Subject: Handling arm on a floor track

We are a small firm that builds machine-loading cells to order, each for a different customer. We need a six-axis industrial arm on a 6 m floor track, so that one arm can serve a row of machine tools. We expect to build 60 a year, and our own fitters install and repair them with hand tools.

The arm has to carry 10 kg at the tool flange, gripper included, and reach 1,100 mm from its upright axis to the centre of the wrist. With the track standing still, it must return to a taught point within 0.05 mm. It has to turn at least 150° either way from facing the machines. The track needs at least 3.8 m of travel and must cover that distance in 5 seconds.

The floor strip between the machines and the walkway is 850 mm wide. Our crane can lift 900 kg after slings, and we want to set the whole thing down in one piece.

The cells run two shifts a day among coolant mist and metal dust, so the arm must meet IP54. If the power fails, every axis has to stay where it is. If the control fails at full speed, the carriage must stay on the track and the arm must not swing past its limits.

We supply the control cabinet, which stands beside the track. It runs on single-phase 230 V and holds the drives, the 24 V supply and the emergency stop. Our grippers fit the ISO 9409-1-31.5-4-M5 flange. Near the gripper they need 24 V, one signal, and 6 bar air that can be switched between two lines.

**Design reasoning**

**One short arm that travels**

A fixed arm would need about 3 m of reach to cover 3.8 m of travel plus 1.1 m at each end. At 3 m, 10 kg alone asks 294 N m of the shoulder. A short arm on a carriage has the load 1.16 m from the shoulder, which is 113 N m.

The links are 560 mm from shoulder to elbow and 515 mm from elbow to wrist, with a 35 mm offset at the elbow. The shoulder stands 25 mm ahead of the upright axis. Stretched out, that gives 25 + 560 + 516 = 1,101 mm.

**Driving the carriage**

A ball screw loses on whirling. A 32 mm screw with a 28 mm core, 3.8 m between plain bearings, whirls at about 240 rpm. With 32 mm lead that is 0.13 m/s, and the brief needs 0.76 m/s on average. A rack has no such limit.

I choose a helical rack of module 3 and a 20-tooth pinion, whose pitch circle is 200 mm round. At 1 m/s the pinion turns at 300 rpm, and a 5:1 planetary gearbox brings the servo to 1,500 rpm. Its 8.3 N m gives 8.3 × 5 × 0.95 / 0.0318 = 1.2 kN. The moving mass is about 115 kg, and the servo's rotor counts for some 50 kg more, so 7 m/s² is available. At only 3 m/s², 3.8 m takes 4.1 s.

The peak push is 3.1 kN. Tooth bending is then about 3,100 / (28 × 3 × 0.32) = 115 MPa, easy for induction-hardened 42CrMo4, whose tooth roots bear about 300 MPa in fatigue. The gearbox plate has slots, and a screw pushes it toward the rack to set the mesh. A felt pinion greases the teeth, since nobody will do that by hand over two shifts.

**A straight seat on a crooked beam**

The beam is a 300 × 200 × 8 hollow section on six feet 1,120 mm apart. With about 1,130 N in mid-span it sags 1,130 × 1,120³ / (48 × 210,000 × 5.26×10⁷) = 0.003 mm. A 12.5 mm wall would add about 190 kg and break the 900 kg limit.

Welding bends the beam, and no mill available to us takes 6 m. So it is stress-relieved and straightened to 2 mm. Steel strips are then set level over it and bedded in 2 to 6 mm of steel-filled epoxy. Only a last skin of up to 0.5 mm is ground off. The screws of rails and racks go through the strips into the beam's wall.

Two size 30 rails stand 240 mm apart. The arm, stretched sideways, tips the carriage with some 240 N m, or 1 kN a rail. The rails are 5,000 mm long. Less 447 mm over the ball blocks and two 50 mm strokes of the shock absorbers, 4,453 mm is left, of which the travel uses 4,280 mm.

**Joints without play**

A planetary gear with 3 arc minutes of play at the upright axis would move the wrist by almost 1 mm. The target is 0.05 mm, so all six arm joints get strain-wave units, each with its own crossed-roller output bearing.

| Axis | Needs, 10 kg at the flange | Continuous / peak, N m |
|---|---|---|
| A1 | acceleration only | 178 / 433 |
| A2 | 229 N m (estimate), 113 of it payload | 275 / 484 |
| A3 | 58 N m payload, plus the forearm | 110 / 217 |
| A4 | 8 N m payload, wrist bent | 36 / 74 |
| A5 | 8 N m payload, plus the wrist | 22 / 37 |
| A6 | little, if the load is centred | 14 / 30 |

A2 takes a size 32 unit: the size 25 unit of A3 peaks at 217 N m and could not even hold the arm out. A2's motor gives about 2.39 × 160 × 0.72 = 275 N m. The link arm's closed box, about 116 × 102 mm at its waist with 7 mm walls, sees only about 6 MPa at A2's peak.

**Room for cables inside the joints**

A1 and A4 have hollow motors and gears, and the harness climbs through acetal guard tubes. At A2, A3 and A5 one side of the fork carries the gear; the other has a thin ball bearing, and the cables pass through it.

At the elbow, gear and motor in line would be 37 + 106 = 143 mm long, in a housing 110 mm wide that must also pass the cables. So the motor sits 157 mm lower in the link arm and drives by a toothed belt. A5 has a belt for the same reason: the wrist fills its fork.

Along the track the cables run in a chain of 100 mm bend radius. The arm's motors share two 11.7 mm cables, which may bend to 88 mm. One cable for all six would need 113 mm.

An air valve and a 24 V socket sit in the forearm, near the gripper. An empty outer hose takes the user's further lines.

**When an axis runs away**

At the ends of the track, the carriage at 1 m/s brings ½ × 115 × 1² = 58 J, the drive's push over 50 mm adds 155 J, and with the rotor it comes to about 240 J. Each shock absorber takes 330 J.

A1 needs almost a full turn, so its stop must be narrow. A lug on the column meets a sleeved steel pin at ±171°. A run-in with the arm stretched out brings an estimated 440 J, which rubber of that size cannot take. The 18 mm pin therefore bends, and is renewed. But at its fully plastic moment of 18³ / 6 × 355 = 345,000 N mm, 440 J folds it by 1.3 rad, or 73°, and the lug can ride over it. A stop with a longer crushing stroke must replace it, for which A1 can spare 20° each way. Over those 20° the drive's peak of 433 N m adds about 150 J, which the stop must take as well. At the pin's radius of 126 mm that makes 590 J over 44 mm, or at least 13 kN on lug and base. Which piece crushes at that force, and whether both castings bear it, has to be worked out. A2, A3 and A5 have rubber pads. A4 and A6 turn through more than a full circle and have no stop.

**Making sixty a year**

Base, column, link arm, elbow, forearm and wrist are sand castings in A356, treated to T6 before machining. Milling such hollow shapes from solid would waste most of the block, and metal dies are not worth making for 60. Bearing seats that face each other are finished in one set-up, so that they line up.

Covers are sintered PA12, which needs no tool and gives room for screw wells and curved walls. Brackets, lids and trays are laser-cut sheet. Trunnions, hubs and the flange are turned. Motors, gears, rails, rail clamp, racks, bearings and chain are bought.

**Building and repairing it**

The welded beam gets its strips, then rails, racks and carriage. Racks are aligned and screwed down before their dowel holes are reamed. The arm grows from the base outward, gear first. The harness is drawn in through the open covers.

The motor shafts are keyed, so motors draw off. Those of A2, A3 and A5 come out from the side. Their brakes come out with them, and with its belt off A3 or A5 has no brake either. The arm would drop, so a folding pipe stand with a V head, 0.71 to 1.32 m high, is to be supplied with each track; it isn't in the model yet. The axes that still run bring the wrist's nose over free floor, and the nose is strapped into the stand first. With only one of the three brakes off at a time, that holds link arm, forearm and wrist; A2's 229 N m put about 229 / 1.13 = 200 N on it. For A1 the link arm and the column have to come off first, for A4 the wrist and the forearm, and for A6 the nose ring.

**Check against the brief**

- 10 kg: met by calculation. A2's 229 N m exceeds its gear's 178 N m rating at 2,000 rpm, but not its permissible average of 281; the gear's life is to be tested. A load centred more than about 0.1 m ahead of the flange eats the wrist's margin.
- Reach: met by 1 mm, 1,101 mm, and only with the arm fully straight.
- Return within 0.05 mm: to be tested. The track's pinion teeth are cut 0.15 mm thin. Held by the drive alone, the standing carriage could shift by more than the target when the arm swings, unless the mesh is set close enough to take up that play. The gearbox's play comes on top, so a clamp on the carriage grips a rail whenever the track stands. It holds 1.7 kN; the arm, stretched out and turning at 300°/s, pulls with about 229 / 9.81 × 5.24² = 640 N. Air closes the clamp through a second hose in the chain, from a valve of its own that we supply loose, to stand by the cabinet. The control opens it before each run. Without air the brake still holds the carriage, but with the play.
- Turning 150° either way: met with the present pin, 170°. The new A1 stop may use up all 20° to spare; whether its stroke and its crushed remains fit beyond 150° is to be checked. Over the track's servo, which stands 328 mm above the carriage, the link arm has to stay level or higher.
- 6 m track: met by the beam. The carriage overhangs its far end by 10 mm. The near metre has no rail, and the pinion never reaches the first rack.
- Travel and time: met, 4,280 mm; 3.8 m in about 4.1 s, which leaves 0.9 s to open the clamp.
- Floor strip: met, 750 mm over feet and cable tray.
- Mass: about 800 kg, an estimate; to be weighed.
- Two shifts: to be tested.
- IP54: arm sealed, to be tested. Rack and rails lie open to the metal dust. The ball blocks have wipers; whether the rack needs a cover is to be settled before release.
- Holding without power: every motor has a spring-applied brake; to be tested.
- Runaway: missed on A1, whose pin folds, and on A4 and A6, which have no end stop; a runaway of A4 can tear the harness. A4 and A6 must each get a trailing stop, which blocks only after more than a full turn; A6 may lose some range. Where these stops fit beside the gears, and what blow they must take, has to be worked out. Track met by calculation; A2, A3 and A5 to be tested, and A1 with its new stop, at the price of a crushed piece and an inspection of the lug. A full-speed run-in of A3 ends on metal: whether link arm, elbow and gear bear that, or A3 needs thicker pads, must be worked out before release, and so must the blows on the pads of A2 and A5.
- Hand tools: met for installing and for cables, and for motors and belts once the stand is there, though A1 and A4 are long jobs. Missed for the support bearings, which are shrunk into warmed castings. One spare set of link arm, elbow and wrist, with these bearings fitted, is made with the first track, and the fitters change the casting whole.
- Flange, 24 V, signal and air: met; the socket and the air outlets sit 0.31 to 0.36 m behind the flange.
- Cabinet: all seven motors are for 230 V. Together they are rated 3.6 kW, or 15.7 A before losses; whether your single-phase supply carries that is a question to you, still open.

Two limits go into the handbook. Near the ends of A3's range the forearm clears the link arm only with A4 near 0° or 180°. At the extremes of A2 and A3 the outer hose bends to about 40 mm, and its clamps must be reset for work there.

The model that follows does not yet have the new stops of A1, A4 and A6, and you should not release it for building until it does, and until the blows on the pads and the rack's cover are settled.

design.py (build123d, millimetres) builds the pieces and their assembly, and ends with product, the parts list, where each made piece names the folder of its shop programs. Part 1 of 6:

FILE: design.py
"""Six-axis industrial arm (10 kg, 1,100 mm reach) on a 6 m rack-driven floor track."""
import functools
import itertools
import math
from collections import namedtuple

from build123d import *


# ---------------------------------------------------------------- Track
BEAM_W, BEAM_H, BEAM_L, BEAM_WALL, BEAM_R = 300, 200, 6000, 8, 12
BEAM_NEAR = -1890
BEAM_FAR = BEAM_NEAR + BEAM_L
FOOT_W, FOOT_L, FOOT_T, FOOT_R, FOOT_PITCH = 600, 200, 19.05, 2, 1120
FOOT_YS = [BEAM_NEAR + 200 + k * FOOT_PITCH for k in range(6)]
GUSSET_W, GUSSET_H, GUSSET_T, GUSSET_TOP, GUSSET_TOE = 148, 120, 15.88, 18, 24
GUSSET_Y = 91
GROUT_T, STRIP_W, STRIP_STOCK, GRIND_STOCK = 4, 35, 8, 0.5
STRIP_T = STRIP_STOCK - GRIND_STOCK
DATUM_W, DATUM_H = 6, 12  # the shoulders that rails and racks are pushed against
BEAM_TOP = FOOT_T + BEAM_H
SEAT_Z = BEAM_TOP + GROUT_T + STRIP_T
RAIL_X, RAIL_W, RAIL_H, RAIL_L, RAIL_PITCH, RAIL_SINK = 120, 28, 26, 5000, 80, 12  # HGR30
BLOCK_W, BLOCK_L, BLOCK_BODY_L, BLOCK_TOP, BLOCK_GAP = 60, 120, 93, 45, 6  # HGH30HA
BLOCK_YS = (-347, -20)
BLOCK_PIN_D, BLOCK_PIN_PROUD = 6, 10  # datum pins for the blocks of the master rail
RAIL_CLAMP_Y, RAIL_CLAMP_W, RAIL_CLAMP_L, RAIL_CLAMP_PORT_Z = -135, 90, 39, 33  # holds the standing carriage against the play of pinion and gearbox
MODULE, PINION_TEETH, HELIX, PRESSURE_ANGLE, BACKLASH = 3, 20, 19.528, 20, 0.15
PINION_R = MODULE * PINION_TEETH / 2 / math.cos(math.radians(HELIX))
PINION_FACE, PINION_L, PINION_HUB, PINION_BORE, KEY_W, KEY_L, KEYWAY_TO = 28, 56, 36, 22, 6, 45, 13.8  # DIN 6885 key
PINION_Z = SEAT_Z + 1.25
RACK_W, RACK_L, RACK_TEETH, RACK_HOLE_X, RACK_SINK = 29, 1000, 100, 17, 9
RACK_PIN_D, RACK_PIN_L, RACK_PIN_END = 8, 36, 35
DATUM_X = RAIL_W / 2
STRIP_XS = (DATUM_X - GRIND_STOCK - STRIP_W, DATUM_X - GRIND_STOCK)
RACK_STRIP_X = PINION_R + RACK_W - MODULE - DATUM_X
CARRIAGE_W, CARRIAGE_NEAR, CARRIAGE_FAR, CARRIAGE_T, CARRIAGE_CORNER = 360, -410, 120, 18.5, 6
CARRIAGE_Z = SEAT_Z + BLOCK_TOP + CARRIAGE_T
DRIVE_Y, DRIVE_OPENING, GREASE_OPENING, GREASE_Y = -333, 76, 30, -283
DRIVE_PLATE_W, DRIVE_PLATE_L, DRIVE_PLATE_T, DRIVE_SLOT = 140, 116, 12, 4
GEARBOX_W, GEARBOX_FLANGE_T, GEARBOX_H, GEARBOX_SPIGOT, GEARBOX_RATIO = 90, 10, 108, 80, 5
SERVO_W, SERVO_PCD, SERVO_SPIGOT, SERVO_SHAFT, SERVO_FLANGE_T = 130, 145, 110, 22, 12
SERVO_STATOR_L, SERVO_BRAKE_L, SERVO_ENCODER_L, SERVO_POWER_Z, SERVO_SIGNAL_Z = 132, 36, 40, 88, 186
ADJUSTER_W, ADJUSTER_L, ADJUSTER_H, ADJUSTER_X, ADJUSTER_SCREW_Z = 20, 100, 20, -84, 8.5
SENSOR_AT, SENSOR_L, SENSOR_PROUD = (-68, -179), 65, 9
FLAG_W, FLAG_L, FLAG_H = 20, 40, 16  # home flag under the carriage
OILER_Y, OILER_PLATE_W, OILER_PLATE_L = -217, 112, 68
OILER_TEETH, OILER_W, OILER_AXLE, OILER_HEAD, OILER_L = 16, 24, 12, 3, BLOCK_TOP + CARRIAGE_T  # felt pinion that greases the rack
OILER_R, OILER_HATCH = PINION_R * OILER_TEETH / PINION_TEETH, (72, 60)  # it lifts out through the carriage
OILER_X = PINION_R - OILER_R
TRAVEL = (-280, 4000)  # chain and rails leave room for the shock absorbers' stroke beyond it
# End stops on the beam's far side: 115 kg at 1 m/s, the rotor and the drive's peak push bring 240 J, which a shock absorber takes at 1.3 g
STOP_W, STOP_H, STOP_L, STOP_Z = 50, 80, 40, 165
BUFFER_M, BUFFER_L, BUFFER_STROKE, BUFFER_ROD, BUTTON_D, BUTTON_L, BUFFER_NUT_D, BUFFER_NUT_T = 33, 120, 50, 10, 25, 10, 40, 6.5
BUFFER_REACH = (STOP_L + BUFFER_L) / 2 + BUFFER_STROKE + BUTTON_L
STRIKER_X, STRIKER_Y, STRIKER_W, STRIKER_L, STRIKER_H = (BEAM_W + STOP_W) / 2, -120, 40, 80, 125
BRACKET_T, SHEET_T, THIN_T = 6.35, 3.04, 1.52
CHAIN_X, CHAIN_W, CHAIN_IN_W, CHAIN_H, CHAIN_IN_H, CHAIN_R, CHAIN_PITCH = -375, 124, 100, 62, 45, 100, 70
CHAIN_BEND_Y, CHAIN_OPEN_Y = -550, 885
CHAIN_FIXED_Y = 1450
CHAIN_TOP_Z = CARRIAGE_Z + BRACKET_T + CHAIN_H / 2
CHAIN_LOW_Z = CHAIN_TOP_Z - 2 * CHAIN_R
CHAIN_MOVING_Y = CHAIN_BEND_Y + 3 * CHAIN_PITCH
CHAIN_FLOOR = (CHAIN_H - CHAIN_IN_H) / 2
COMB_XS, COMB_W, COMB_L, COMB_T, COMB_BAR = (-40, -20, 0, 20, 40), 8, 18, 4, 12  # strain relief at both ends of the chain
COMB_FIXED_Y, COMB_MOVING_Y = CHAIN_FIXED_Y + CHAIN_PITCH + 35, CHAIN_MOVING_Y + 10
TRAY_W, TRAY_H, TRAY_T, TRAY_R = 150, 80, 3.42, 3.5
TRAY_Z = CHAIN_LOW_Z - CHAIN_H / 2 - TRAY_T
TRAY_YS = (BEAM_NEAR, FOOT_YS[2], FOOT_YS[4], 4060)
TRAY_WINDOW_Y, TRAY_WINDOW_Z, TRAY_WINDOW_L, TRAY_WINDOW_H, TRAY_WINDOW_R = -995, 44, 145, 56, 22
STAY_W, STAY_T, STAY_R, STAY_IN, STAY_WEB, STAY_OUT = 60, 4.76, 5, -245, -296, -430  # carries the tray

# ---------------------------------------------------------------- Arm: axes
SHOULDER_X, SHOULDER_Z, LINK_L, ELBOW_OFFSET, FOREARM_L, FLANGE_L = 25, 400, 560, 35, 515, 80
COVER_WALL, WALL = 2.5, 7
SEAM_W, SEAM_DEPTH, LINK_SEAM_Z, SHOULDER_SEAM, CAP_SEAM = 2, 0.8, 172, (16, -41), (-6, -15)  # styling seams; on cover and cap: height above the axis, and slant
SHOULDER_RIM_SEAMS, TINE_RIM_SEAMS, ELBOW_SEAMS = (85,), (93, 166), (194,)  # seams across the rims, by their angle round the joint's axis
TIP_SLOT_X, TIP_SLOT_W, TIP_SLOT_H = 549, 4, 26  # a recess in the tip of each forearm cover
FOAM_T, GASKET_T, LAND_D = 1.5, 1, 8.5

# Strain-wave units: flange, its screws, output, its screws, lengths, cup, input hub and ratio
Gear = namedtuple("Gear", "d pcd m count out_d out_pcd out_m out_angles out_l flange_l front back cup_r hub ratio")
EIGHT = tuple(22.5 + 45 * k for k in range(8))
A1_GEAR = Gear(142, 132, 5, 12, 112, 100, 6, EIGHT, 24, 22, 5, 9, 41, 52, 100)
A2_GEAR = A1_GEAR._replace(out_l=21, flange_l=25, hub=30, ratio=160)
A3_GEAR = Gear(110, 102, 4, 12, 86, 77, 4, EIGHT, 19, 18, 5, 4, 32, 38, 120)
A4_GEAR = Gear(90, 84, 3, 12, 70, 62, 3, (45, 75, 105, 135, 225, 255, 285, 315), 17, 16, 4, 6, 26.5, 30, 80)
A5_GEAR = Gear(80, 74, 3, 8, 60, 54, 3, (70, 90, 110, 250, 270, 290), 13, 5, 2, 2.5, 22, 14, 100)
A6_GEAR = Gear(62, 54, 3, 6, 40, 31, 3, (122, 148, 212, 238, 302, 328), 8, 12, 7, 4.5, 16, 13, 80)
A2_RECESS, A4_SPIGOT_D, A4_SPIGOT_L, HUB_SINK = 3, 75, 3, 0.5

# Braked AC servos: frame, corner circle, screws, spigot, the three sections and the shaft
Motor = namedtuple("Motor", "w d pcd m flange spigot stator brake encoder encoder_d shaft shaft_l bore")
A1_MOTOR = Motor(114, 114, 102, 5, 9, 70, 52, 22, 16, 90, 42, 38, 34)
A2_MOTOR = Motor(80, 102, 90, 5, 8, 70, 54, 21, 14, 44, 19, 28, 0)
A3_MOTOR = Motor(60, 79, 70, 4, 7, 50, 62, 28, 16, 48, 14, 16.5, 0)
A4_MOTOR = Motor(66, 66, 58, 3, 5.5, 40, 32, 13, 11, 50, 22, 28, 17)
A5_MOTOR = Motor(40, 53, 46, 3, 5, 30, 42, 19, 12, 38, 8, 12, 0)
A6_MOTOR = Motor(38, 48, 43, 2.5, 2.5, 22, 42, 17, 13, 38, 6, 12, 0)
SHAFT_KEYS = {42: (8, 2.5), 19: (6, 2.5), 22: (4, 1.5), 14: (5, 2), 8: (3, 1.2), 6: (2, 0.8)}  # parallel keys by shaft: width, and height above the shaft

# Toothed belts of 5 mm pitch: length, width, pulley teeth, pulley width, the screw that holds a pulley on its keyed shaft, and the motor plate's lug and slots
Belt = namedtuple("Belt", "length width teeth pulley_w screw lug slots")
BELT_PITCH, BELT_LINE, BELT_BACK, GROOVE_D, GROOVE_DEPTH, PULLEY_FLANGE = 5, 0.57, 1.7, 3.2, 2.2, 1
A3_BELT = Belt(475, 12, 32, 13.5, 5, 77, ((53, -14), (53, 14)))
A5_BELT = Belt(325, 6, 22, 8.5, 3, 38, ((-33, -11), (-33, 11)))
A3_SPAN, A5_SPAN = ((belt.length - belt.teeth * BELT_PITCH) / 2 for belt in (A3_BELT, A5_BELT))
A3_LEAN, A3_MOTOR_TURN, A3_PLATE_D = 2.5, 30, 82
A3_MOTOR_ROOM = 4  # to the cast walls: 1.5 to slacken the belt, 1.5 for the core, and 1 to spare
PULLEY_LIFT, LUG_W, LUG_H, LUG_R, LUG_SCREW_Z, PIN_GAP, ABUTMENT_D = 3.7, 12, 12.4, 2.5, 8.4, 6, 5
# An end screw clamps each A3 pulley against a collar of its shaft; each A5 pulley has a set screw on its key and one across it
SHAFT_COLLAR_D, PULLEY_WASHER_T, SHAFT_END_THREAD, SET_SCREW_L, SET_SCREW_ANGLES, KEY_PLAY = 20, 4, 13, 8, (0, 90), 0.2
A2_BEARING, A3_BEARING, A5_BEARING, INPUT_BEARING = (110, 140, 16), (60, 78, 10), (30, 42, 7), (45, 58, 7)  # 61822, which the A2 motor passes through, 61812, 61806 and 61809

# ---------------------------------------------------------------- Arm: links
BASE_D, BASE_H, BASE_FOOT_W, BASE_FOOT_T, BASE_FOOT_R, BASE_SPOT_Z = 198, 220, 208, 16, 18, 14
BASE_BOLTS = ((86, 86), (-58, 94))  # the rear pair stands ahead of the neck, where a torque wrench reaches it
A1_SEAT_Z, BASE_SHELF_Z, BASE_SHELF_T, BASE_REAR, BASE_WEB_X, BASE_WEB_Z = 176, 162, 18, -146, -84, 47
A1_OUT_Z = A1_SEAT_Z + A1_GEAR.flange_l + A1_GEAR.out_l
BOX_REAR = -197
# Sections of the base's neck and of the connector box: x, half widths at the bottom, middle and top, bottom, top
NECK_ROWS = ((-30, 46, 76, 44, 22, 186), (-90, 56, 93, 58, 20, 188), (BASE_REAR, 68, 103, 69, 17, 190))
BOX_ROWS = ((BASE_REAR - GASKET_T, 68, 103, 69, 17, 190), (-172, 74, 101, 81, 17, 181), (BOX_REAR, 79, 94, 89, 17, 163))
PANEL_W, PANEL_H, PANEL_Z, PANEL_LAP = 148, 128, 90, 11
COLUMN_D, COLUMN_Z, RING_TOP, DECK_Z, COLUMN_FLOOR_T = 222, 208, 230, 293, 10
CHEEK_IN, CHEEK_OUT, CHEEK_POCKET, DECK_WINDOW = 62, 85, 75, 104
# Outlines are chains of circles (u, v, radius), counter-clockwise; a negative radius is a hollow
COLUMN_OUTLINE = ((150, 190, 25), (150, 305, -62), (SHOULDER_X, SHOULDER_Z, 87), (110, 255, 222), (-88, 190, 25))
COLUMN_TAPER = ((CHEEK_IN - 4, 0), (CHEEK_OUT + 3, 2), (140, 17))
# Level sections of the column: z, back, front, half width, fullness
COLUMN_ROWS = ((225, -110, 110, 110, 2), (250, -110, 110, 110, 2), (275, -110, 112, 110.5, 2), (300, -108, 122, 114, 2.05), (325, -103, 139, 122, 2.2),
               (350, -97, 154, 129, 2.35), (375, -93, 162, 133, 2.45), (400, -92, 165, 135, 2.5), (425, -93, 164, 135, 2.5), (450, -96, 160, 134, 2.5),
               (475, -98, 155, 131, 2.5), (500, -100, 150, 126, 2.5))
DECK_LINE = ((-135, 278), (-92, DECK_Z), (56, DECK_Z), (135, 209))
COLUMN_WINDOW = ((26, 250, 10), (26, 271, 10), (-26, 271, 10), (-26, 250, 10))
COLUMN_POCKET = ((20, 275, 10), (20, 345, 10), (-20, 345, 10), (-20, 275, 10))
LID_OUTLINE = ((46, -51, 8), (46, 51, 8), (-78, 51, 8), (-78, -51, 8))
PAD_L, PAD_W, PAD_T, PAD_X, PAD_Y = 76, 20, 12, -48, 48  # end stops of A2, 90 Shore A
BUFFER_PAD_L, BUFFER_PAD_W, BUFFER_PAD_T = 50, 16, 2  # end stops of A3 and A5, 90 Shore A
STOP_PIN_X, STOP_PIN_Z, STOP_PIN_D, STOP_PIN_L, STOP_ROOT_R, STOP_SLEEVE_D, STOP_SLEEVE_L = -126, 190, 18, 46, 2, 24, 28
STOP_FOOT_D, STOP_FOOT_L, STOP_BOSS_W, STOP_BOSS_Z, STOP_SCREW_Y = 28, 26, 60, 160, 21
STOP_LUG_W, STOP_LUG_ROOT_W, STOP_LUG_FILLET = 15, 48, 13
STOP_LUG_OUTLINE = ((106, 209.5, 1), (131, 218, 2), (131, 224, 2), (120, 235, 2), (106, 236, 1))
BRIDGE_W, BRIDGE_Z, BRIDGE_SPAN, BRIDGE_POST_L = 10, 9, 90, 90  # anchors the harness behind the A2 motor
HUB_D, HUB_T = 150, 10
LINK_HALF, LINK_SEAT, LINK_FLOOR, LINK_PAD, FORK_HALF, LINK_LEAN, LINK_COVER_Z = 58, 69, 63, 56, 57, 0.07, 347
HUB_SEAT = CHEEK_OUT - A2_RECESS - A2_GEAR.out_l - HUB_T
LINK_OUTLINE = ((0, 0, 86), (152, 140, -110), (440, 290, -397), (0, LINK_L, 73), (-957, 350, -900))
# The link arm's flank: z, half width, radius of the blend
LINK_FLANK = ((-100, LINK_HALF, 0), (310, LINK_HALF, 30), (402, 97, 90), (645, 112, 0))
LINK_EDGE_R, RIB_H, RIB_LINE = 3, 1.5, [(4, -10), (4, 300), (46, 420), (46, 460)]  # a rib up the back forks into a Y
# Floor of the link arm's fork: x, z, radius of its corners
CROTCH_ROWS = ((-90, 401, 44), (-52, 424.5, 34), (-5, 452, 10), (12, 459, 8), (24, 446, 8), (35.5, 416, 14), (47, 380, 20), (80, 286, 40))
A3_MOTOR_AT = (-A3_SPAN * math.sin(math.radians(A3_LEAN)), LINK_L - A3_SPAN * math.cos(math.radians(A3_LEAN)))
BELT_POCKET = ((A3_MOTOR_AT[0], A3_MOTOR_AT[1] - 1, 43), (0, LINK_L, 47))
CABLE_WINDOW = ((-3, 401, 32), (-6, 414, 31))
CAP_OUTLINE, CAP_EDGE, CAP_RISE = ((0, -94, 44), (0, 0, 62)), 2, 13
ELBOW_HALF, ELBOW_END, COLLAR_D, COLLAR_END, NOSE_D, A4_SEAT_X = 55, 100, 102, 110.5, 92, 124
ELBOW_OUTLINE = ((0, 0, 72), (100, -51, -33), (150, ELBOW_OFFSET, 52), (28, -8, 97))
# The elbow's cover lies in a milled bed over its back and top. The window under it opens on the A4 sockets, the guard tube, the tie and the earth screw
BED_HALF, BED_DEPTH, BED_END_R, BED_GAP, BED_SCREW_Y, BED_SCREW_X, BED_SCREW_ANGLE = 40, 6, 25, 0.6, 26, 55, 146
BED_COVER_END, BED_COVER_END_R = 20, 130  # the cover ends in an arc this far beyond its screws, where it is still 1.2 thick
BED_OUTLINE = ((62, 108, BED_END_R), (28, -8, 135), (-81.5, 41, BED_END_R), *((x, z, BED_DEPTH - r) for x, z, r in (ELBOW_OUTLINE[0], ELBOW_OUTLINE[3])))
ELBOW_WINDOW, ELBOW_WINDOW_Y, ELBOW_CROWN = ((42, 45, 6), (42, 112, 6), (-50, 112, 6), (-72, 73, 6), (-28, 33, 6)), 33, ((0, 0), (30, 1.8), (60, 7))
A3_SEAT = LINK_PAD - A3_GEAR.out_l - A3_GEAR.flange_l
A4_OUT_X = A4_SEAT_X + A4_GEAR.flange_l + A4_GEAR.out_l
FOREARM_ROOT, FOREARM_SEAT, FOREARM_COVER_X, TINE_IN, TINE_SEAT, BULKHEAD_T, SKIRT_D = 112, 41, 168, 32, 37, 8, 90
FORK_LINE = ((-89, 80), (-54, 19, 30), (-54, -19, 30), (-89, -80))  # the forearm's end wall, from the wrist's axis
TINE_PAD_D, TINE_RELIEF = 92, 1.5  # the wrist runs between machined pads
FOREARM_OUTLINE = ((60, 0, 51), (270, 936, 1000), (FOREARM_L, 0, 52), (250, -945, 1000))
FOREARM_CROWN = ((0, 0), (22, 2), (FOREARM_SEAT, 7))
FOREARM_SIDE, FOREARM_FAN = ((0, 7), (6, 8.5), (12, 14), (16, 22), (17.5, 32)), -1000  # rise and inset at the wrist; x where the rise runs out
VALVE_X, VALVE_PAD, OUTLET_XS, OUTLET_D, USER_AT, USER_Z, POST_X, POST_Z = 242, 44, (240, 255), 11, (288, -17), 48, 330, 51
VALVE_L, VALVE_W, SOLENOID_L, VALVE_GASKET_T, VALVE_CUTTER_D = 64, 18, 30, 1, 56
VALVE_TOP = VALVE_PAD - 0.8 * VALVE_GASKET_T
WRIST_HALF, WRIST_R, WRIST_NOSE_D, WRIST_NOSE_X, NOSE_RING_L = 30.5, 50, 62, 49, 14
LEAD_XS, LEAD_W, LEAD_H, LEAD_GROOVE_D, WRIST_FLOOR_X = (11, 18), 6, 3.8, 12, -34
A5_OUT = TINE_SEAT - A5_GEAR.out_l
A6_OUT_X = WRIST_NOSE_X + A6_GEAR.flange_l + A6_GEAR.out_l
FLANGE_D, FLANGE_PCD, FLANGE_BORE, FLANGE_T = 40, 31.5, 20, FLANGE_L - A6_OUT_X  # ISO 9409-1-31.5-4-M5
# Acetal guard tubes line the hollow motors: pressed into the casting up to a flange that stays clear of the gear's face; the far end runs in a bush, with play for the motor's heat
Guard = namedtuple("Guard", "d bore length pilot flange floor bush_l bush_flange bush_flange_t play")
A1_TUBE, A4_TUBE = Guard(30, 25, 150, 32, 62, COLUMN_FLOOR_T, 9, 42, 2, 0.3), Guard(15, 12.5, 100, 16, 40, BULKHEAD_T, 5, 23, 1, 0.1)
TUBE_FLANGE_T, TUBE_FLANGE_PLAY, TUBE_PRESS = 2, 0.3, 0.08
A4_DOWEL_D, A4_DOWEL_L, A4_DOWEL_PROUD, A4_DOWEL_ANGLE = 4, 10, 4, 20
HOSE_D, HOSE_X, HOSE_Y, CLAMP_D, CLAMP_W, CLAMP_FOOT, CLAMP_SOLE = 34, -6, 174, 54, 34, 32, 6
HOSE_BOW_X, HOSE_BOW_Z, HOSE_BOW_LEAN = 4, -58, 25  # the hose bows forward beside the shoulder, as slack for A2
END_HOLDER_D, END_HOLDER_W, END_HOLDER_FOOT = 70, 46, 40
HOSE_BEAM_Y, HOSE_BEAM_W = 80, 32
CLAMP_ZS, COVER_BOSS_Y, COLUMN_CLAMP_AT = (124, 408), 99, (-86, 292)
SPACER_D, SPACER_WALL, HOSE_BOSS_L, POST_L, STALK_D, STALK_L = 16, 4, 10, 38, 28, 40
# The elbow's hose holder is bolted to its side, not its top: there it passes outboard of the link arm and leaves A3 its whole range
HOLDER_X, HOLDER_Z, HOLDER_Y, HOLDER_H, STALK_AT = 103, 33, 47, 44, (25, -17)
HOLDER_FOOT_L, HOLDER_FOOT_W, HOLDER_FOOT_H, HOLDER_TILT = 14, 15, 24, 45
BOARD_T, BOARD_W, BOARD_R, BOARD_HOLE, STANDOFF_L = 1.6, 100, 2, 3.2, 8
FEEDBACK_H, INTERFACE_H, FEEDBACK_Z, INTERFACE_Z = 48, 40, 93, 139

# ---------------------------------------------------------------- Standard parts
PITCH = {2.5: 0.45, 3: 0.5, 4: 0.7, 5: 0.8, 6: 1, 8: 1.25, 10: 1.5, 12: 1.75, 16: 1.5, 33: 1.5}
CLEARANCE = {2.5: 2.9, 3: 3.4, 4: 4.5, 5: 5.5, 6: 6.6, 8: 9, 10: 11, 12: 13.5, 16: 17.5}
CAP_HEAD = {2.5: (4.5, 2), 3: (5.5, 2.5), 4: (7, 3), 5: (8.5, 4), 6: (10, 5), 8: (13, 6), 10: (16, 8)}  # ISO 4762: head, key
HEXAGON = {4: (7, 2.8, 3.2, 2.2), 6: (10, 4, 5.2, 3.2), 8: (13, 5.3, 6.8, 4), 12: (18, 7.5, 10.8, 6), 16: (19, 0, 0, 2.8)}  # across flats, head, nut, thin nut (M16: gland lock nut)
WASHERS = {("DIN6798", 4): (4.3, 8, 0.5), ("DIN6798", 6): (6.4, 11, 0.7), ("SLEEVE", 4): (4.3, 8, 7), ("ISO7093", 6): (6.4, 18, 1.6), ("ISO7089", 8): (8.4, 16, 1.6),
           ("ISO7089", 3): (3.2, 7, 0.5), ("ISO7089", 10): (10.5, 20, 2)}  # bore, outside, thickness
FIT, LEAD_IN = 0.02, 0.5  # a pilot's clearance, taken off the shaft; chamfer at mouths and ends
WIDE_FIT = 0.1  # clearance of the big spigots, which the gear's own bearing aligns, and of plastic pieces
# Outer rings go into warmed castings, and are still tight at 65 C; the inner rings float on their trunnions
BEARING_PRESS = {A2_BEARING: 0.08, A3_BEARING: 0.05, A5_BEARING: 0.02}
SEAT_PLAY = 0.06  # on the bore, where the pilot belongs to a bought unit
HUB_PLAY = 0.02  # wave generators slip onto the keyed motor shafts
DOWEL_PRESS, DIAMOND_PRESS = 0.012, 0.023  # m6 and r6, in holes reamed to H7
DIAMOND_LAND, DIAMOND_WAIST = 1, 0.8  # a dowel is relieved toward the spigot or dowel that it works with: width of its lands, and its waist as a share of its diameter
EDGE_BREAK = 0.4  # chamfer on cut edges that a hand meets


# ---------------------------------------------------------------- Faces and hole patterns
def top(z, x=0, y=0):
    return Plane((x, y, z), (1, 0, 0), (0, 0, 1))


def under(z, x=0, y=0):
    return Plane((x, y, z), (1, 0, 0), (0, 0, -1))


def right(y, x=0, z=0):
    return Plane((x, -y, z), (1, 0, 0), (0, -1, 0))


def left(y, x=0, z=0):
    return Plane((x, y, z), (1, 0, 0), (0, 1, 0))


def front(x, y=0, z=0):
    return Plane((x, y, z), (0, 1, 0), (1, 0, 0))


def back(x, y=0, z=0):
    return Plane((x, y, z), (0, -1, 0), (-1, 0, 0))


def facet(a, b, share=0.5):
    """The face between two (x, z) corners of a side profile; its x runs across the arm."""
    dx, dz = b[0] - a[0], b[1] - a[1]
    return Plane((a[0] + share * dx, 0, a[1] + share * dz), (0, 1, 0), (-dz, 0, dx))


def polar(pcd, angles, u=0, v=0):
    return [(u + pcd / 2 * math.cos(math.radians(a)), v + pcd / 2 * math.sin(math.radians(a))) for a in angles]


def ring(pcd, count):
    return polar(pcd, [(k + 0.5) * 360 / count for k in range(count)])


def corners(w, h, u=0, v=0):
    return [(u + a * w / 2, v + b * h / 2) for a, b in ((1, 1), (-1, 1), (-1, -1), (1, -1))]


def flipped(spots):
    return [(u, -v) for u, v in spots]


# Holes go into a face against its normal. tap: thread size; thread: its depth; sink: a counterbore's diameter and depth
Holes = namedtuple("Holes", "face spots d depth tap thread sink blind ream cone", defaults=(0, 0, None, False, False, 0))
Bore = namedtuple("Bore", "face d depth lead", defaults=(LEAD_IN,))
Slot = namedtuple("Slot", "face w length depth")  # round-ended, from the face's origin along its x
CENTRE = [(0, 0)]


def tapped(face, spots, m, depth, through=False):
    if through:
        return Holes(face, spots, round(m - PITCH[m] + 0.01, 1), depth, m, depth)
    return Holes(face, spots, round(m - PITCH[m] + 0.01, 1), depth + 3 * PITCH[m], m, depth, blind=True)


def clear(face, spots, m, depth, sink=0):
    return Holes(face, spots, CLEARANCE[m], depth, sink=(math.ceil(CAP_HEAD[m][0] + 0.5), sink) if sink else None)


def reamed(face, spots, d, depth, blind=False):
    return Holes(face, spots, d, depth, blind=blind, ream=True)


def gauge_tap(face):
    return tapped(face, CENTRE, 5, 7.5, True)


def notch(face):
    """The conical seat that a gauge cartridge's feeler finds when the axis stands as drawn."""
    return Holes(face, CENTRE, 5, 0.3, blind=True)


def flange_ring(gear):
    return ring(gear.pcd, gear.count)


def output_ring(gear):
    return polar(gear.out_pcd, gear.out_angles)


def motor_ring(motor):
    return ring(motor.pcd, 4)


# Track
RAIL_SPOTS = [(0, 20 + k * RAIL_PITCH) for k in range(63)]
RACK_SPOTS = [(RACK_HOLE_X, 62.5 + k * 125) for k in range(8)]
RAIL_HOLES = clear(top(STRIP_T), [(u, v + BEAM_L - RAIL_L) for u, v in RAIL_SPOTS], 8, STRIP_T)
RACK_HOLES = clear(top(STRIP_T), [(PINION_R + u - RACK_STRIP_X, v + k * RACK_L) for k in range(6) for u, v in RACK_SPOTS], 8, STRIP_T)
RAIL_TAPS = tapped(top(BEAM_H / 2), [(x + u, v) for x in (-RAIL_X, RAIL_X) for u, v in RAIL_HOLES.spots], 8, BEAM_WALL, True)
RACK_TAPS = tapped(top(BEAM_H / 2, RACK_STRIP_X), RACK_HOLES.spots, 8, BEAM_WALL, True)
RACK_PIN_SPOTS = [(RACK_HOLE_X, v) for v in (RACK_PIN_END, RACK_L - RACK_PIN_END)]
RACK_PINS = reamed(top(STRIP_T), [(PINION_R + u - RACK_STRIP_X, v + k * RACK_L) for k in range(6) for u, v in RACK_PIN_SPOTS], RACK_PIN_D, STRIP_T)
ANCHOR_HOLES = clear(top(FOOT_T), corners(540, 110), 16, FOOT_T)._replace(cone=CLEARANCE[16] + 2 * EDGE_BREAK)
LEVEL_TAPS = tapped(top(FOOT_T), [(-222, 0), (222, 0)], 12, FOOT_T, True)
STAY_FOOT_TAPS = tapped(top(FOOT_T), [(-262, -16), (-262, 16)], 8, FOOT_T, True)
FOOT_EARTH_TAP = tapped(top(FOOT_T), [(-190, 45)], 6, FOOT_T, True)
STAY_TAPS = tapped(top(TRAY_Z - FOOT_T), corners(70, 30, CHAIN_X), 4, STAY_T, True)
CHAIN_FIXED_SPOTS = [(CHAIN_X + u, CHAIN_FIXED_Y + 50) for u in (-43, 43)]
CHAIN_MOVING_TAPS = tapped(top(BRACKET_T), [(CHAIN_X + u, CHAIN_MOVING_Y - 20) for u in (-43, 43)], 6, BRACKET_T, True)
COMB_TAPS = tapped(top(BRACKET_T, CHAIN_X, COMB_MOVING_Y), [(-52, 0), (52, 0)], 4, BRACKET_T, True)
SUPPORT_OUTLINE = ((-431, -404, 6), (-319, -404, 6), (-293, -281, -20), (-148, -255, 6), (-148, -206, 6), (-431, -206, 6))
BLOCK_SPOTS = corners(40, 60)
BLOCK_HOLES = clear(top(0), [(x + u, y + v) for x in (-RAIL_X, RAIL_X) for y in BLOCK_YS for u, v in BLOCK_SPOTS], 8, CARRIAGE_T, 8.5)
BLOCK_PINS = reamed(top(0), [(RAIL_X - (BLOCK_W + BLOCK_PIN_D) / 2, y + v) for y in BLOCK_YS for v in (-30, 30)], BLOCK_PIN_D, CARRIAGE_T)
RAIL_CLAMP_SPOTS = corners(22, 22)
RAIL_CLAMP_HOLES = clear(top(0), [(u - RAIL_X, v + RAIL_CLAMP_Y) for u, v in RAIL_CLAMP_SPOTS], 6, CARRIAGE_T, 6.5)
ARM_TAPS = tapped(top(0), [(x, side * y) for x, y in BASE_BOLTS for side in (1, -1)], 10, CARRIAGE_T, True)
ARM_PINS, ARM_PIN_L, ARM_PIN_PROUD = reamed(top(0), [(62, -95), (62, 95)], 6, CARRIAGE_T), 24, 10
DRIVE_SPOTS = corners(112, 88)
DRIVE_TAPS = tapped(top(0, 0, DRIVE_Y), DRIVE_SPOTS, 8, CARRIAGE_T, True)
ADJUSTER_HOLES = clear(top(ADJUSTER_H), [(0, -28), (0, 36)], 6, ADJUSTER_H, 6.5)
ADJUSTER_TAPS = tapped(top(0, ADJUSTER_X, DRIVE_Y), ADJUSTER_HOLES.spots, 6, CARRIAGE_T, True)
ADJUSTER_THREAD = tapped(back(-ADJUSTER_W / 2, 0, ADJUSTER_SCREW_Z), CENTRE, 8, ADJUSTER_W, True)
SUPPORT_TAPS = tapped(top(0), corners(18, 38, -160, -230), 5, CARRIAGE_T, True)
OILER_PLATE_TAPS = tapped(top(0, 0, OILER_Y), corners(90, 20), 4, 9)
STRIKER_TAPS = tapped(top(0), [(-8, v) for v in (-28, 0, 28)], 8, 18)
STRIKER_HOLES = clear(top(0, STRIKER_X, STRIKER_Y), STRIKER_TAPS.spots, 8, CARRIAGE_T, 8.5)
SENSOR_HOLE = Holes(top(0), [SENSOR_AT], 12.5, CARRIAGE_T)
CARRIAGE_EARTH_TAP = tapped(top(0), [(-170, -180)], 6, CARRIAGE_T, True)
CARRIAGE_HOLES = (BLOCK_HOLES, BLOCK_PINS, RAIL_CLAMP_HOLES, CARRIAGE_EARTH_TAP, ARM_TAPS, ARM_PINS, DRIVE_TAPS, ADJUSTER_TAPS, SUPPORT_TAPS, OILER_PLATE_TAPS, STRIKER_HOLES, SENSOR_HOLE)
CARRIAGE_SINKS = [Bore(Plane(h.face.location * Pos(u, v)), *h.sink, EDGE_BREAK) for h in (BLOCK_HOLES, RAIL_CLAMP_HOLES, STRIKER_HOLES) for u, v in h.spots]
GEARBOX_TAPS = tapped(under(0), ring(100, 4), 6, GEARBOX_FLANGE_T, True)
GEARBOX_HOLES = clear(under(0), GEARBOX_TAPS.spots, 6, DRIVE_PLATE_T, 6.5)
GEARBOX_BORE = Bore(top(DRIVE_PLATE_T), GEARBOX_SPIGOT + SEAT_PLAY, DRIVE_PLATE_T)
SERVO_TAPS = tapped(top(GEARBOX_H), ring(SERVO_PCD, 4), 8, 15, True)
SHAFT_END_TAP = tapped(under(PINION_Z + 0.5 - CARRIAGE_Z - DRIVE_PLATE_T), CENTRE, 6, 16)
STOP_BORE = Bore(top(STOP_L), BUFFER_M + 0.5, STOP_L)
STOP_HOLES = clear(front(STOP_W / 2), corners(56, 20, 0, STOP_L / 2), 8, STOP_W, 9)
STOP_YS = [STRIKER_Y + end + side * (STRIKER_L / 2 + BUFFER_REACH) for end, side in zip(TRAVEL, (-1, 1))]
BEAM_STOP_TAPS = tapped(front(BEAM_W / 2, -BEAM_NEAR, STOP_Z - FOOT_T - BEAM_H / 2), [(y - side * v, u) for y, side in zip(STOP_YS, (-1, 1)) for u, v in STOP_HOLES.spots], 8, BEAM_WALL, True)
FLAG_HOLES = clear(top(FLAG_H), [(0, -11), (0, 11)], 5, FLAG_H, 6)
BEAM_FLAG_TAPS = tapped(top(BEAM_H / 2, SENSOR_AT[0], SENSOR_AT[1] - BEAM_NEAR), FLAG_HOLES.spots, 5, BEAM_WALL, True)
OILER_TAP = tapped(top(OILER_L), CENTRE, 8, 15)._replace(depth=OILER_L - OILER_W / 2)  # drilled on, as the grease way
OILER_PORT = Holes(front(OILER_AXLE / 2, 0, OILER_HEAD + OILER_W / 2), CENTRE, 3, OILER_AXLE)
SUN_TAP = tapped(right(-1, 16, 86), CENTRE, 5, 9, True)

# Base and connector box
BOARD_SPOTS = {h: corners(BOARD_W - 8, h - 8) for h in (FEEDBACK_H, INTERFACE_H)}
BASE_BOLT_HOLES = clear(under(0), ARM_TAPS.spots, 10, BASE_SPOT_Z)
BOLT_SEAT_D = 80
BOLT_SEATS = [tuple(c * (1 + (BOLT_SEAT_D / 2 - 11) / math.hypot(*spot)) for c in spot) for spot in ARM_TAPS.spots]
BASE_PINS = reamed(under(0), ARM_PINS.spots, 6, BASE_FOOT_T + 2)
A1_SEAT = Bore(top(BASE_SHELF_Z + BASE_SHELF_T), A1_GEAR.d + SEAT_PLAY, BASE_SHELF_Z + BASE_SHELF_T - A1_SEAT_Z)
A1_TAPS = tapped(top(A1_SEAT_Z), flange_ring(A1_GEAR), 5, A1_SEAT_Z - BASE_SHELF_Z, True)
STOP_PIN_FLAT = Slot(Plane(top(STOP_PIN_Z + 4, STOP_PIN_X).location * Rot(0, 0, 90)), STOP_FOOT_D + 4, STOP_SCREW_Y - 5, 4)
STOP_PIN_SEAT = Bore(top(STOP_PIN_Z, STOP_PIN_X), STOP_FOOT_D, STOP_FOOT_L, 0)
STOP_PIN_TAP = tapped(STOP_PIN_SEAT.face, [(0, STOP_SCREW_Y)], 6, 12.5)
BOX_TAPS = tapped(back(BASE_REAR), [(-56, 30), (56, 30), (-66, 142), (66, 142)], 4, 9)
BOARD_TAPS = tapped(back(BASE_WEB_X), [(u, v + z) for h, z in ((FEEDBACK_H, FEEDBACK_Z), (INTERFACE_H, INTERFACE_Z)) for u, v in BOARD_SPOTS[h]], 3, WALL, True)
BASE_WINDOW = ((44, 52, 14), (44, 160, 14), (-44, 160, 14), (-44, 52, 14))
PANEL_SPOTS = corners(PANEL_W - 11, PANEL_H - 40) + [(0, PANEL_H / 2 - 5.5), (0, 5.5 - PANEL_H / 2)]
MOTOR_SOCKET_AT, DATA_SOCKET_AT, SERVICE_SOCKETS, AIR_INLETS, EARTH_AT = (34, 8), (-24, -3), [(-47, 36), (-16, 36)], [(-47, -38), (-20, -38)], (50, -48)
MOTOR_CONTACTS, DATA_CONTACTS = [(4.5 * (k % 6 - 2.5), 6 * (k // 6 - 3)) for k in range(42)], ring(8, 4)  # a row for each motor, and one for the interlock
MOTOR_SOCKET_SPOTS, DATA_SOCKET_SPOTS = corners(32, 68), corners(20, 20)

# Column
COLUMN_PILOT = Bore(under(A1_OUT_Z - 3), A1_GEAR.out_d + SEAT_PLAY, 3)
COLUMN_TUBE_SEAT = Bore(under(A1_OUT_Z), A1_TUBE.flange + 0.5, TUBE_FLANGE_T)
COLUMN_TUBE_BORE = Bore(under(A1_OUT_Z + TUBE_FLANGE_T), A1_TUBE.pilot, COLUMN_FLOOR_T - TUBE_FLANGE_T)
COLUMN_HOLES = clear(under(A1_OUT_Z), output_ring(A1_GEAR), 6, COLUMN_FLOOR_T)
A2_WAY_D, A2_TRUNNION_D, A2_TRUNNION_PILOT = 120, 146, 126
A2_GEAR_SEAT = Bore(right(CHEEK_OUT, SHOULDER_X, SHOULDER_Z), A2_GEAR.d + FIT, A2_RECESS)
A2_GEAR_BORE = Bore(A2_GEAR_SEAT.face.offset(-A2_RECESS), A2_WAY_D, CHEEK_OUT - CHEEK_IN - A2_RECESS)
HUB_RELIEF = Bore(left(-CHEEK_IN, SHOULDER_X, SHOULDER_Z), HUB_D + 6, 2, 0)  # back-faced, so that the hub runs against no cast face
A2_TAPS = tapped(A2_GEAR_BORE.face, flange_ring(A2_GEAR), 5, 12)
A2_TRUNNION_SEAT = Bore(left(CHEEK_OUT, SHOULDER_X, SHOULDER_Z), A2_TRUNNION_D + 1, CHEEK_OUT - CHEEK_POCKET)
A2_TRUNNION_BORE = Bore(left(CHEEK_POCKET, SHOULDER_X, SHOULDER_Z), A2_TRUNNION_PILOT, CHEEK_POCKET - CHEEK_IN)
A2_TRUNNION_TAPS = tapped(A2_TRUNNION_BORE.face, ring(136, 6), 4, CHEEK_POCKET - CHEEK_IN, True)
SHOULDER_ANGLES = (-20, 50, 125)
SHOULDER_SPOTS = polar(157, SHOULDER_ANGLES, SHOULDER_X, SHOULDER_Z) + [(-64, 360), (-50, 240), (50, 240)]
SHOULDER_TAPS = [tapped(right(CHEEK_OUT), SHOULDER_SPOTS, 4, 8), tapped(left(CHEEK_OUT), flipped(SHOULDER_SPOTS), 4, 8)]
HOSE_ARM_SPOTS = ((-48, 266), (-48, 306))
HOSE_ARM_TAPS = tapped(left(CHEEK_OUT), flipped(HOSE_ARM_SPOTS), 6, 12)
LID_TAPS = tapped(top(DECK_Z), [(u, v if u > 0 else math.copysign(PAD_Y - PAD_W, v)) for u, v, _ in LID_OUTLINE], 4, 8)

# Link arm
HUB_BORE = Bore(right(LINK_HALF), HUB_D, LINK_HALF - HUB_SEAT)
HUB_TAPS = tapped(right(HUB_SEAT), ring(136, 12), 5, 12, True)
A2_BEARING_SEAT = Bore(left(LINK_HALF), A2_BEARING[1] - BEARING_PRESS[A2_BEARING], A2_BEARING[2])
LINK_MOUTH, BEARING_MOUTH, BEARING_BOSS_T = 116, 132, 22
A3_PILOT_D, A3_PILOT_L = 64, 3
A3_SHAFT_BORE = Bore(right(LINK_FLOOR, 0, LINK_L), A3_PILOT_D + WIDE_FIT, LINK_FLOOR - LINK_PAD)
A3_OUT_HOLES = clear(A3_SHAFT_BORE.face, output_ring(A3_GEAR), 4, LINK_FLOOR - LINK_PAD)
A3_DOWELS, A3_DOWEL_L = reamed(A3_SHAFT_BORE.face, polar(A3_GEAR.out_pcd, (0, 180)), 5, LINK_FLOOR - LINK_PAD), 12
A3_TRUNNION_D = 100
A3_TRUNNION_BORE = Bore(left(LINK_SEAT, 0, LINK_L), A3_BEARING[1] + 2, LINK_SEAT - FORK_HALF)
A3_TRUNNION_TAPS = tapped(A3_TRUNNION_BORE.face, ring(90, 4), 4, LINK_SEAT - FORK_HALF, True)
A3_PLATE_FACE = Plane(right(LINK_FLOOR, *A3_MOTOR_AT).location * Rot(0, 0, 90 - A3_LEAN))
A3_PLATE_TAPS = tapped(A3_PLATE_FACE, A3_BELT.slots, 4, 10)
A3_PIN = reamed(A3_PLATE_FACE, [(A3_BELT.lug + SHEET_T + PIN_GAP + ABUTMENT_D / 2, 0)], ABUTMENT_D, LINK_FLOOR - FORK_HALF)
LINK_COVER_SPOTS = polar(120, (0, 60, 120, 180), 0, LINK_L) + [(-53.5, 480), (-44, 366), (37, 366), (51, 480)]
LINK_COVER_TAPS = [tapped(right(LINK_SEAT), LINK_COVER_SPOTS, 4, 6.5), tapped(left(LINK_SEAT), flipped(LINK_COVER_SPOTS), 4, 6.5)]
LINK_HOSE_TAP = tapped(left(LINK_HALF, HOSE_X, CLAMP_ZS[0]), CENTRE, 6, 14, True)
CAP_SLOPE = math.atan2(LINK_FLANK[3][1] - LINK_FLANK[2][1], LINK_FLANK[3][0] - LINK_FLANK[2][0])
CAP_Y = LINK_FLANK[2][1] + (LINK_L - LINK_FLANK[2][0]) * math.tan(CAP_SLOPE)
CAP_FACES = [Plane((0, s * CAP_Y, LINK_L), (-s, 0, 0), (0, s * math.cos(CAP_SLOPE), -math.sin(CAP_SLOPE))) for s in (-1, 1)]
CAP_PEGS, PEG_D, PEG_L = [(-34, 22), (34, 22), (0, -92)], 10, 12.5
PEG_PLAY, PEG_SLIT, BARB_H, BARB_L = 0.3, 4.2, 0.45, 3
PRY_W, PRY_SCALLOP, PRY_L, PRY_H = 16, 4, 10, 1.6  # finger notch at the narrow end

# Elbow housing
ELBOW_MOUTH = 92
A3_GEAR_BORE = Bore(right(ELBOW_HALF), A3_GEAR.d + SEAT_PLAY, ELBOW_HALF - A3_SEAT)
A3_TAPS = tapped(right(A3_SEAT), flange_ring(A3_GEAR), 4, 9, True)
A3_BEARING_SEAT = Bore(left(ELBOW_HALF), A3_BEARING[1] - BEARING_PRESS[A3_BEARING], A3_BEARING[2])
A4_GEAR_BORE = Bore(front(A4_SEAT_X, 0, ELBOW_OFFSET), A4_SPIGOT_D + SEAT_PLAY, A4_SPIGOT_L + 0.5)
A4_MOTOR_BORE = Bore(A4_GEAR_BORE.face.offset(-A4_GEAR_BORE.depth), A4_MOTOR.d + 1.5, 12)
A4_TAPS = tapped(A4_GEAR_BORE.face, flange_ring(A4_GEAR), 3, 10)
HOLDER_SEAT = Slot(left(ELBOW_HALF, HOLDER_X - HOLDER_FOOT_L / 2, HOLDER_Z), HOLDER_FOOT_W + 0.05, 2 * HOLDER_FOOT_L, ELBOW_HALF - HOLDER_Y)
HOLDER_TAP = tapped(left(HOLDER_Y, HOLDER_X, HOLDER_Z), CENTRE, 8, 11, True)
BED_FACES = [top(BED_OUTLINE[0][1] - BED_END_R, BED_SCREW_X), Plane(Rot(0, 90 - BED_SCREW_ANGLE, 0) * Pos(0, 0, ELBOW_OUTLINE[0][2] - BED_DEPTH))]
BED_TAPS = [tapped(face, [(0, -BED_SCREW_Y), (0, BED_SCREW_Y)], 3, 7) for face in BED_FACES]

# Forearm
FOREARM_PILOT = Bore(back(A4_OUT_X - 2), A4_GEAR.out_d + SEAT_PLAY, 2)
FOREARM_SKIRT = Bore(back(FOREARM_ROOT), NOSE_D + 2, 33)
FOREARM_TUBE_SEAT = Bore(back(A4_OUT_X), A4_TUBE.flange + 0.5, TUBE_FLANGE_T)
FOREARM_TUBE_BORE = Bore(back(A4_OUT_X + TUBE_FLANGE_T), A4_TUBE.pilot, BULKHEAD_T - TUBE_FLANGE_T)
FOREARM_HOLES = clear(back(A4_OUT_X), output_ring(A4_GEAR), 3, BULKHEAD_T)
A4_DOWEL = reamed(back(A4_OUT_X), polar(A4_GEAR.out_pcd, (A4_DOWEL_ANGLE,)), A4_DOWEL_D, BULKHEAD_T)
A4_GEAR_DOWEL = reamed(top(0), [(-u, v) for u, v in A4_DOWEL.spots], A4_DOWEL_D, A4_DOWEL_L / 2)
ACCESS_TAPS = tapped(front(FOREARM_L + FORK_LINE[1][0]), output_ring(A4_GEAR), 8, 19, True)  # a long driver reaches the A4 output screws through them

ACCESS_FLAT_D, ACCESS_FLAT_DEPTHS = 12, (4.5, 9)  # cast flats in the sloping end wall, on which the drill starts square: the inner and the outer holes
ACCESS_FLATS = [front(ACCESS_TAPS.face.origin.X - ACCESS_FLAT_DEPTHS[abs(v) > 25], u, v) for u, v in ACCESS_TAPS.spots]
TINE_RECESSES = [Bore(side(FOREARM_SEAT, FOREARM_L), A5_GEAR.d + SEAT_PLAY, FOREARM_SEAT - TINE_SEAT) for side in (right, left)]
TINE_BORES = [Bore(side(TINE_SEAT, FOREARM_L), A5_GEAR.out_d + 6, TINE_SEAT - TINE_IN) for side in (right, left)]
TINE_TAPS = [tapped(bore.face, flange_ring(A5_GEAR), 3, bore.depth, True) for bore in TINE_BORES]
A5_MOTOR_X = FOREARM_L - A5_SPAN
A5_PLATE_FACE = right(FOREARM_SEAT, A5_MOTOR_X)
A5_PLATE_TAPS = tapped(A5_PLATE_FACE, A5_BELT.slots, 4, WALL, True)
A5_PIN = reamed(A5_PLATE_FACE, [(A5_BELT.lug + SHEET_T + PIN_GAP + ABUTMENT_D / 2, 0)], ABUTMENT_D, 5, True)
FOREARM_COVER_SPOTS = [(176, 0), (205, 40), (205, -47), (300, -49), (315, 40), (385, -45), (385, 39), (486, 39.5), (486, -39.5)]
FOREARM_COVER_TAPS = [tapped(right(FOREARM_SEAT), FOREARM_COVER_SPOTS, 4, 9), tapped(left(FOREARM_SEAT), flipped(FOREARM_COVER_SPOTS), 4, 9)]
RIGHT_WINDOW = ((345, -20, 14), (345, 14, 14), (200, 14, 14), (200, -20, 14))
LEFT_WINDOW = ((418, -16, 14), (418, 14, 14), (200, 14, 14), (200, -20, 14))
VALVE_SEAT = Slot(left(VALVE_W / 2 + 1, VALVE_X - VALVE_L / 2, VALVE_PAD - VALVE_CUTTER_D / 2), VALVE_CUTTER_D, VALVE_L, VALVE_W + 2)
VALVE_HOLES = clear(top(56, VALVE_X), [(-16, 0), (26, 0)], 4, 56 - VALVE_PAD, 5)
OUTLET_HOLES = Holes(top(56), [(x, 0) for x in OUTLET_XS], OUTLET_D, 56 - VALVE_PAD)
USER_RECESS = Bore(top(USER_Z + 8, *USER_AT), 40, 8, 0)
USER_TAP = tapped(top(USER_Z, *USER_AT), CENTRE, 16, 7, True)
POST_PLATE_L, POST_PLATE_W = 32, 50
POST_TAP = tapped(top(POST_Z, POST_X), CENTRE, 6, 10, True)
POST_PLATE_TAPS = tapped(top(POST_Z, POST_X), [(0, -17), (0, 17)], 4, 10, True)

# Wrist
WRIST_PILOT = Bore(right(WRIST_HALF), A5_GEAR.out_d + SEAT_PLAY, WRIST_HALF - A5_OUT)
A5_BEARING_SEAT = Bore(left(WRIST_HALF), A5_BEARING[1] - BEARING_PRESS[A5_BEARING], A5_BEARING[2])
WRIST_HOLES = clear(left(WRIST_HALF), output_ring(A5_GEAR), 3, WRIST_HALF + A5_OUT, WRIST_HALF + A5_OUT - 24)
A6_PILOT = Bore(front(WRIST_NOSE_X), A6_MOTOR.d + SEAT_PLAY, 6)
LEAD_GROOVE = front(0, A6_MOTOR.w / 2 + 1)
A6_TAPS = tapped(front(WRIST_NOSE_X), flange_ring(A6_GEAR), 3, 7)
NOSE_RING_HOLES = clear(top(NOSE_RING_L), flange_ring(A6_GEAR), 3, NOSE_RING_L, 6.5)
FLANGE_HOLES = clear(top(FLANGE_T), output_ring(A6_GEAR), 3, FLANGE_T, 4)
FLANGE_TAPS = tapped(top(FLANGE_T), polar(FLANGE_PCD, (0, 90, 180, 270)), 5, FLANGE_T, True)
FLANGE_PIN = reamed(top(FLANGE_T), polar(FLANGE_PCD, (45,)), 5, FLANGE_T)

# Mastering, in the pose as drawn. A1 to A4: a cartridge's feeler drops into a notch in the neighbouring link
A1_GAUGE_Z, A4_GAUGE_X, GAUGE_SEAT_D, GAUGE_LUG_R, GAUGE_REACH = 216, 120, 14, 8, 6.5  # the seats take an 8 mm socket
(A2_GAUGE_AT,), (A3_GAUGE_AT,) = polar(196, (130,)), polar(156, (75,))
A1_GAUGE_SEAT, A4_GAUGE_SEAT = Bore(right(COLUMN_D / 2, 0, A1_GAUGE_Z), GAUGE_SEAT_D, 3, 0), Bore(right(57, A4_GAUGE_X), GAUGE_SEAT_D, 3.5, 0)
A1_GAUGE_TAP, A4_GAUGE_TAP = (gauge_tap(seat.face.offset(-seat.depth)) for seat in (A1_GAUGE_SEAT, A4_GAUGE_SEAT))
A2_GAUGE_TAP = gauge_tap(left(CHEEK_IN + 5, SHOULDER_X + A2_GAUGE_AT[0], SHOULDER_Z + A2_GAUGE_AT[1]))
A3_GAUGE_TAP = gauge_tap(left(FORK_HALF + 7, A3_GAUGE_AT[0], LINK_L + A3_GAUGE_AT[1]))
A1_NOTCH, A2_NOTCH = notch(right(BASE_D / 2, 0, A1_GAUGE_Z)), notch(left(LINK_HALF, *A2_GAUGE_AT))
A3_NOTCH, A4_NOTCH = notch(left(ELBOW_HALF, *A3_GAUGE_AT)), notch(right(NOSE_D / 2, A4_GAUGE_X, ELBOW_OFFSET))
# A5 and A6: a 1/8 inch gauge key drops into two slots that meet across the joint
MARK_W, A5_MARK_R, A6_MARK_ANGLE = 3.2, 43, 67.5
TINE_MARK = Slot(Plane(top(A5_MARK_R + 6, FOREARM_L, TINE_SEAT).location * Rot(0, 0, -90)), MARK_W, 7, 6)
WRIST_MARK = Slot(Plane(left(WRIST_HALF, 0, A5_MARK_R + MARK_W / 2).location * Rot(0, 0, -90)), MARK_W, 5, 4)
NOSE_MARK, FLANGE_MARK = (Slot(Plane(Rot(0, 0, A6_MARK_ANGLE) * Pos(FLANGE_D / 2, 0, z)), MARK_W, 13, depth) for z, depth in ((NOSE_RING_L, 2), (FLANGE_T, 7)))

# Cable tie mounts along the inner harness
TIE_L, TIE_W, TIE_H, TIE_FLOOR = 13, 8, 6, 2.4
BASE_TIE_TAP = tapped(back(BASE_WEB_X, 0, BASE_WEB_Z + 7), CENTRE, 3, WALL, True)
COLUMN_TIE_TAP = tapped(left(CHEEK_POCKET, 0, 310), CENTRE, 3, 7)
LINK_TIE_TAP = tapped(left(LINK_SEAT, 22, 474), CENTRE, 3, 7)
ELBOW_TIE_TAP = tapped(left(A3_TAPS.depth - A3_SEAT, 0, 31), CENTRE, 3, WALL, True)
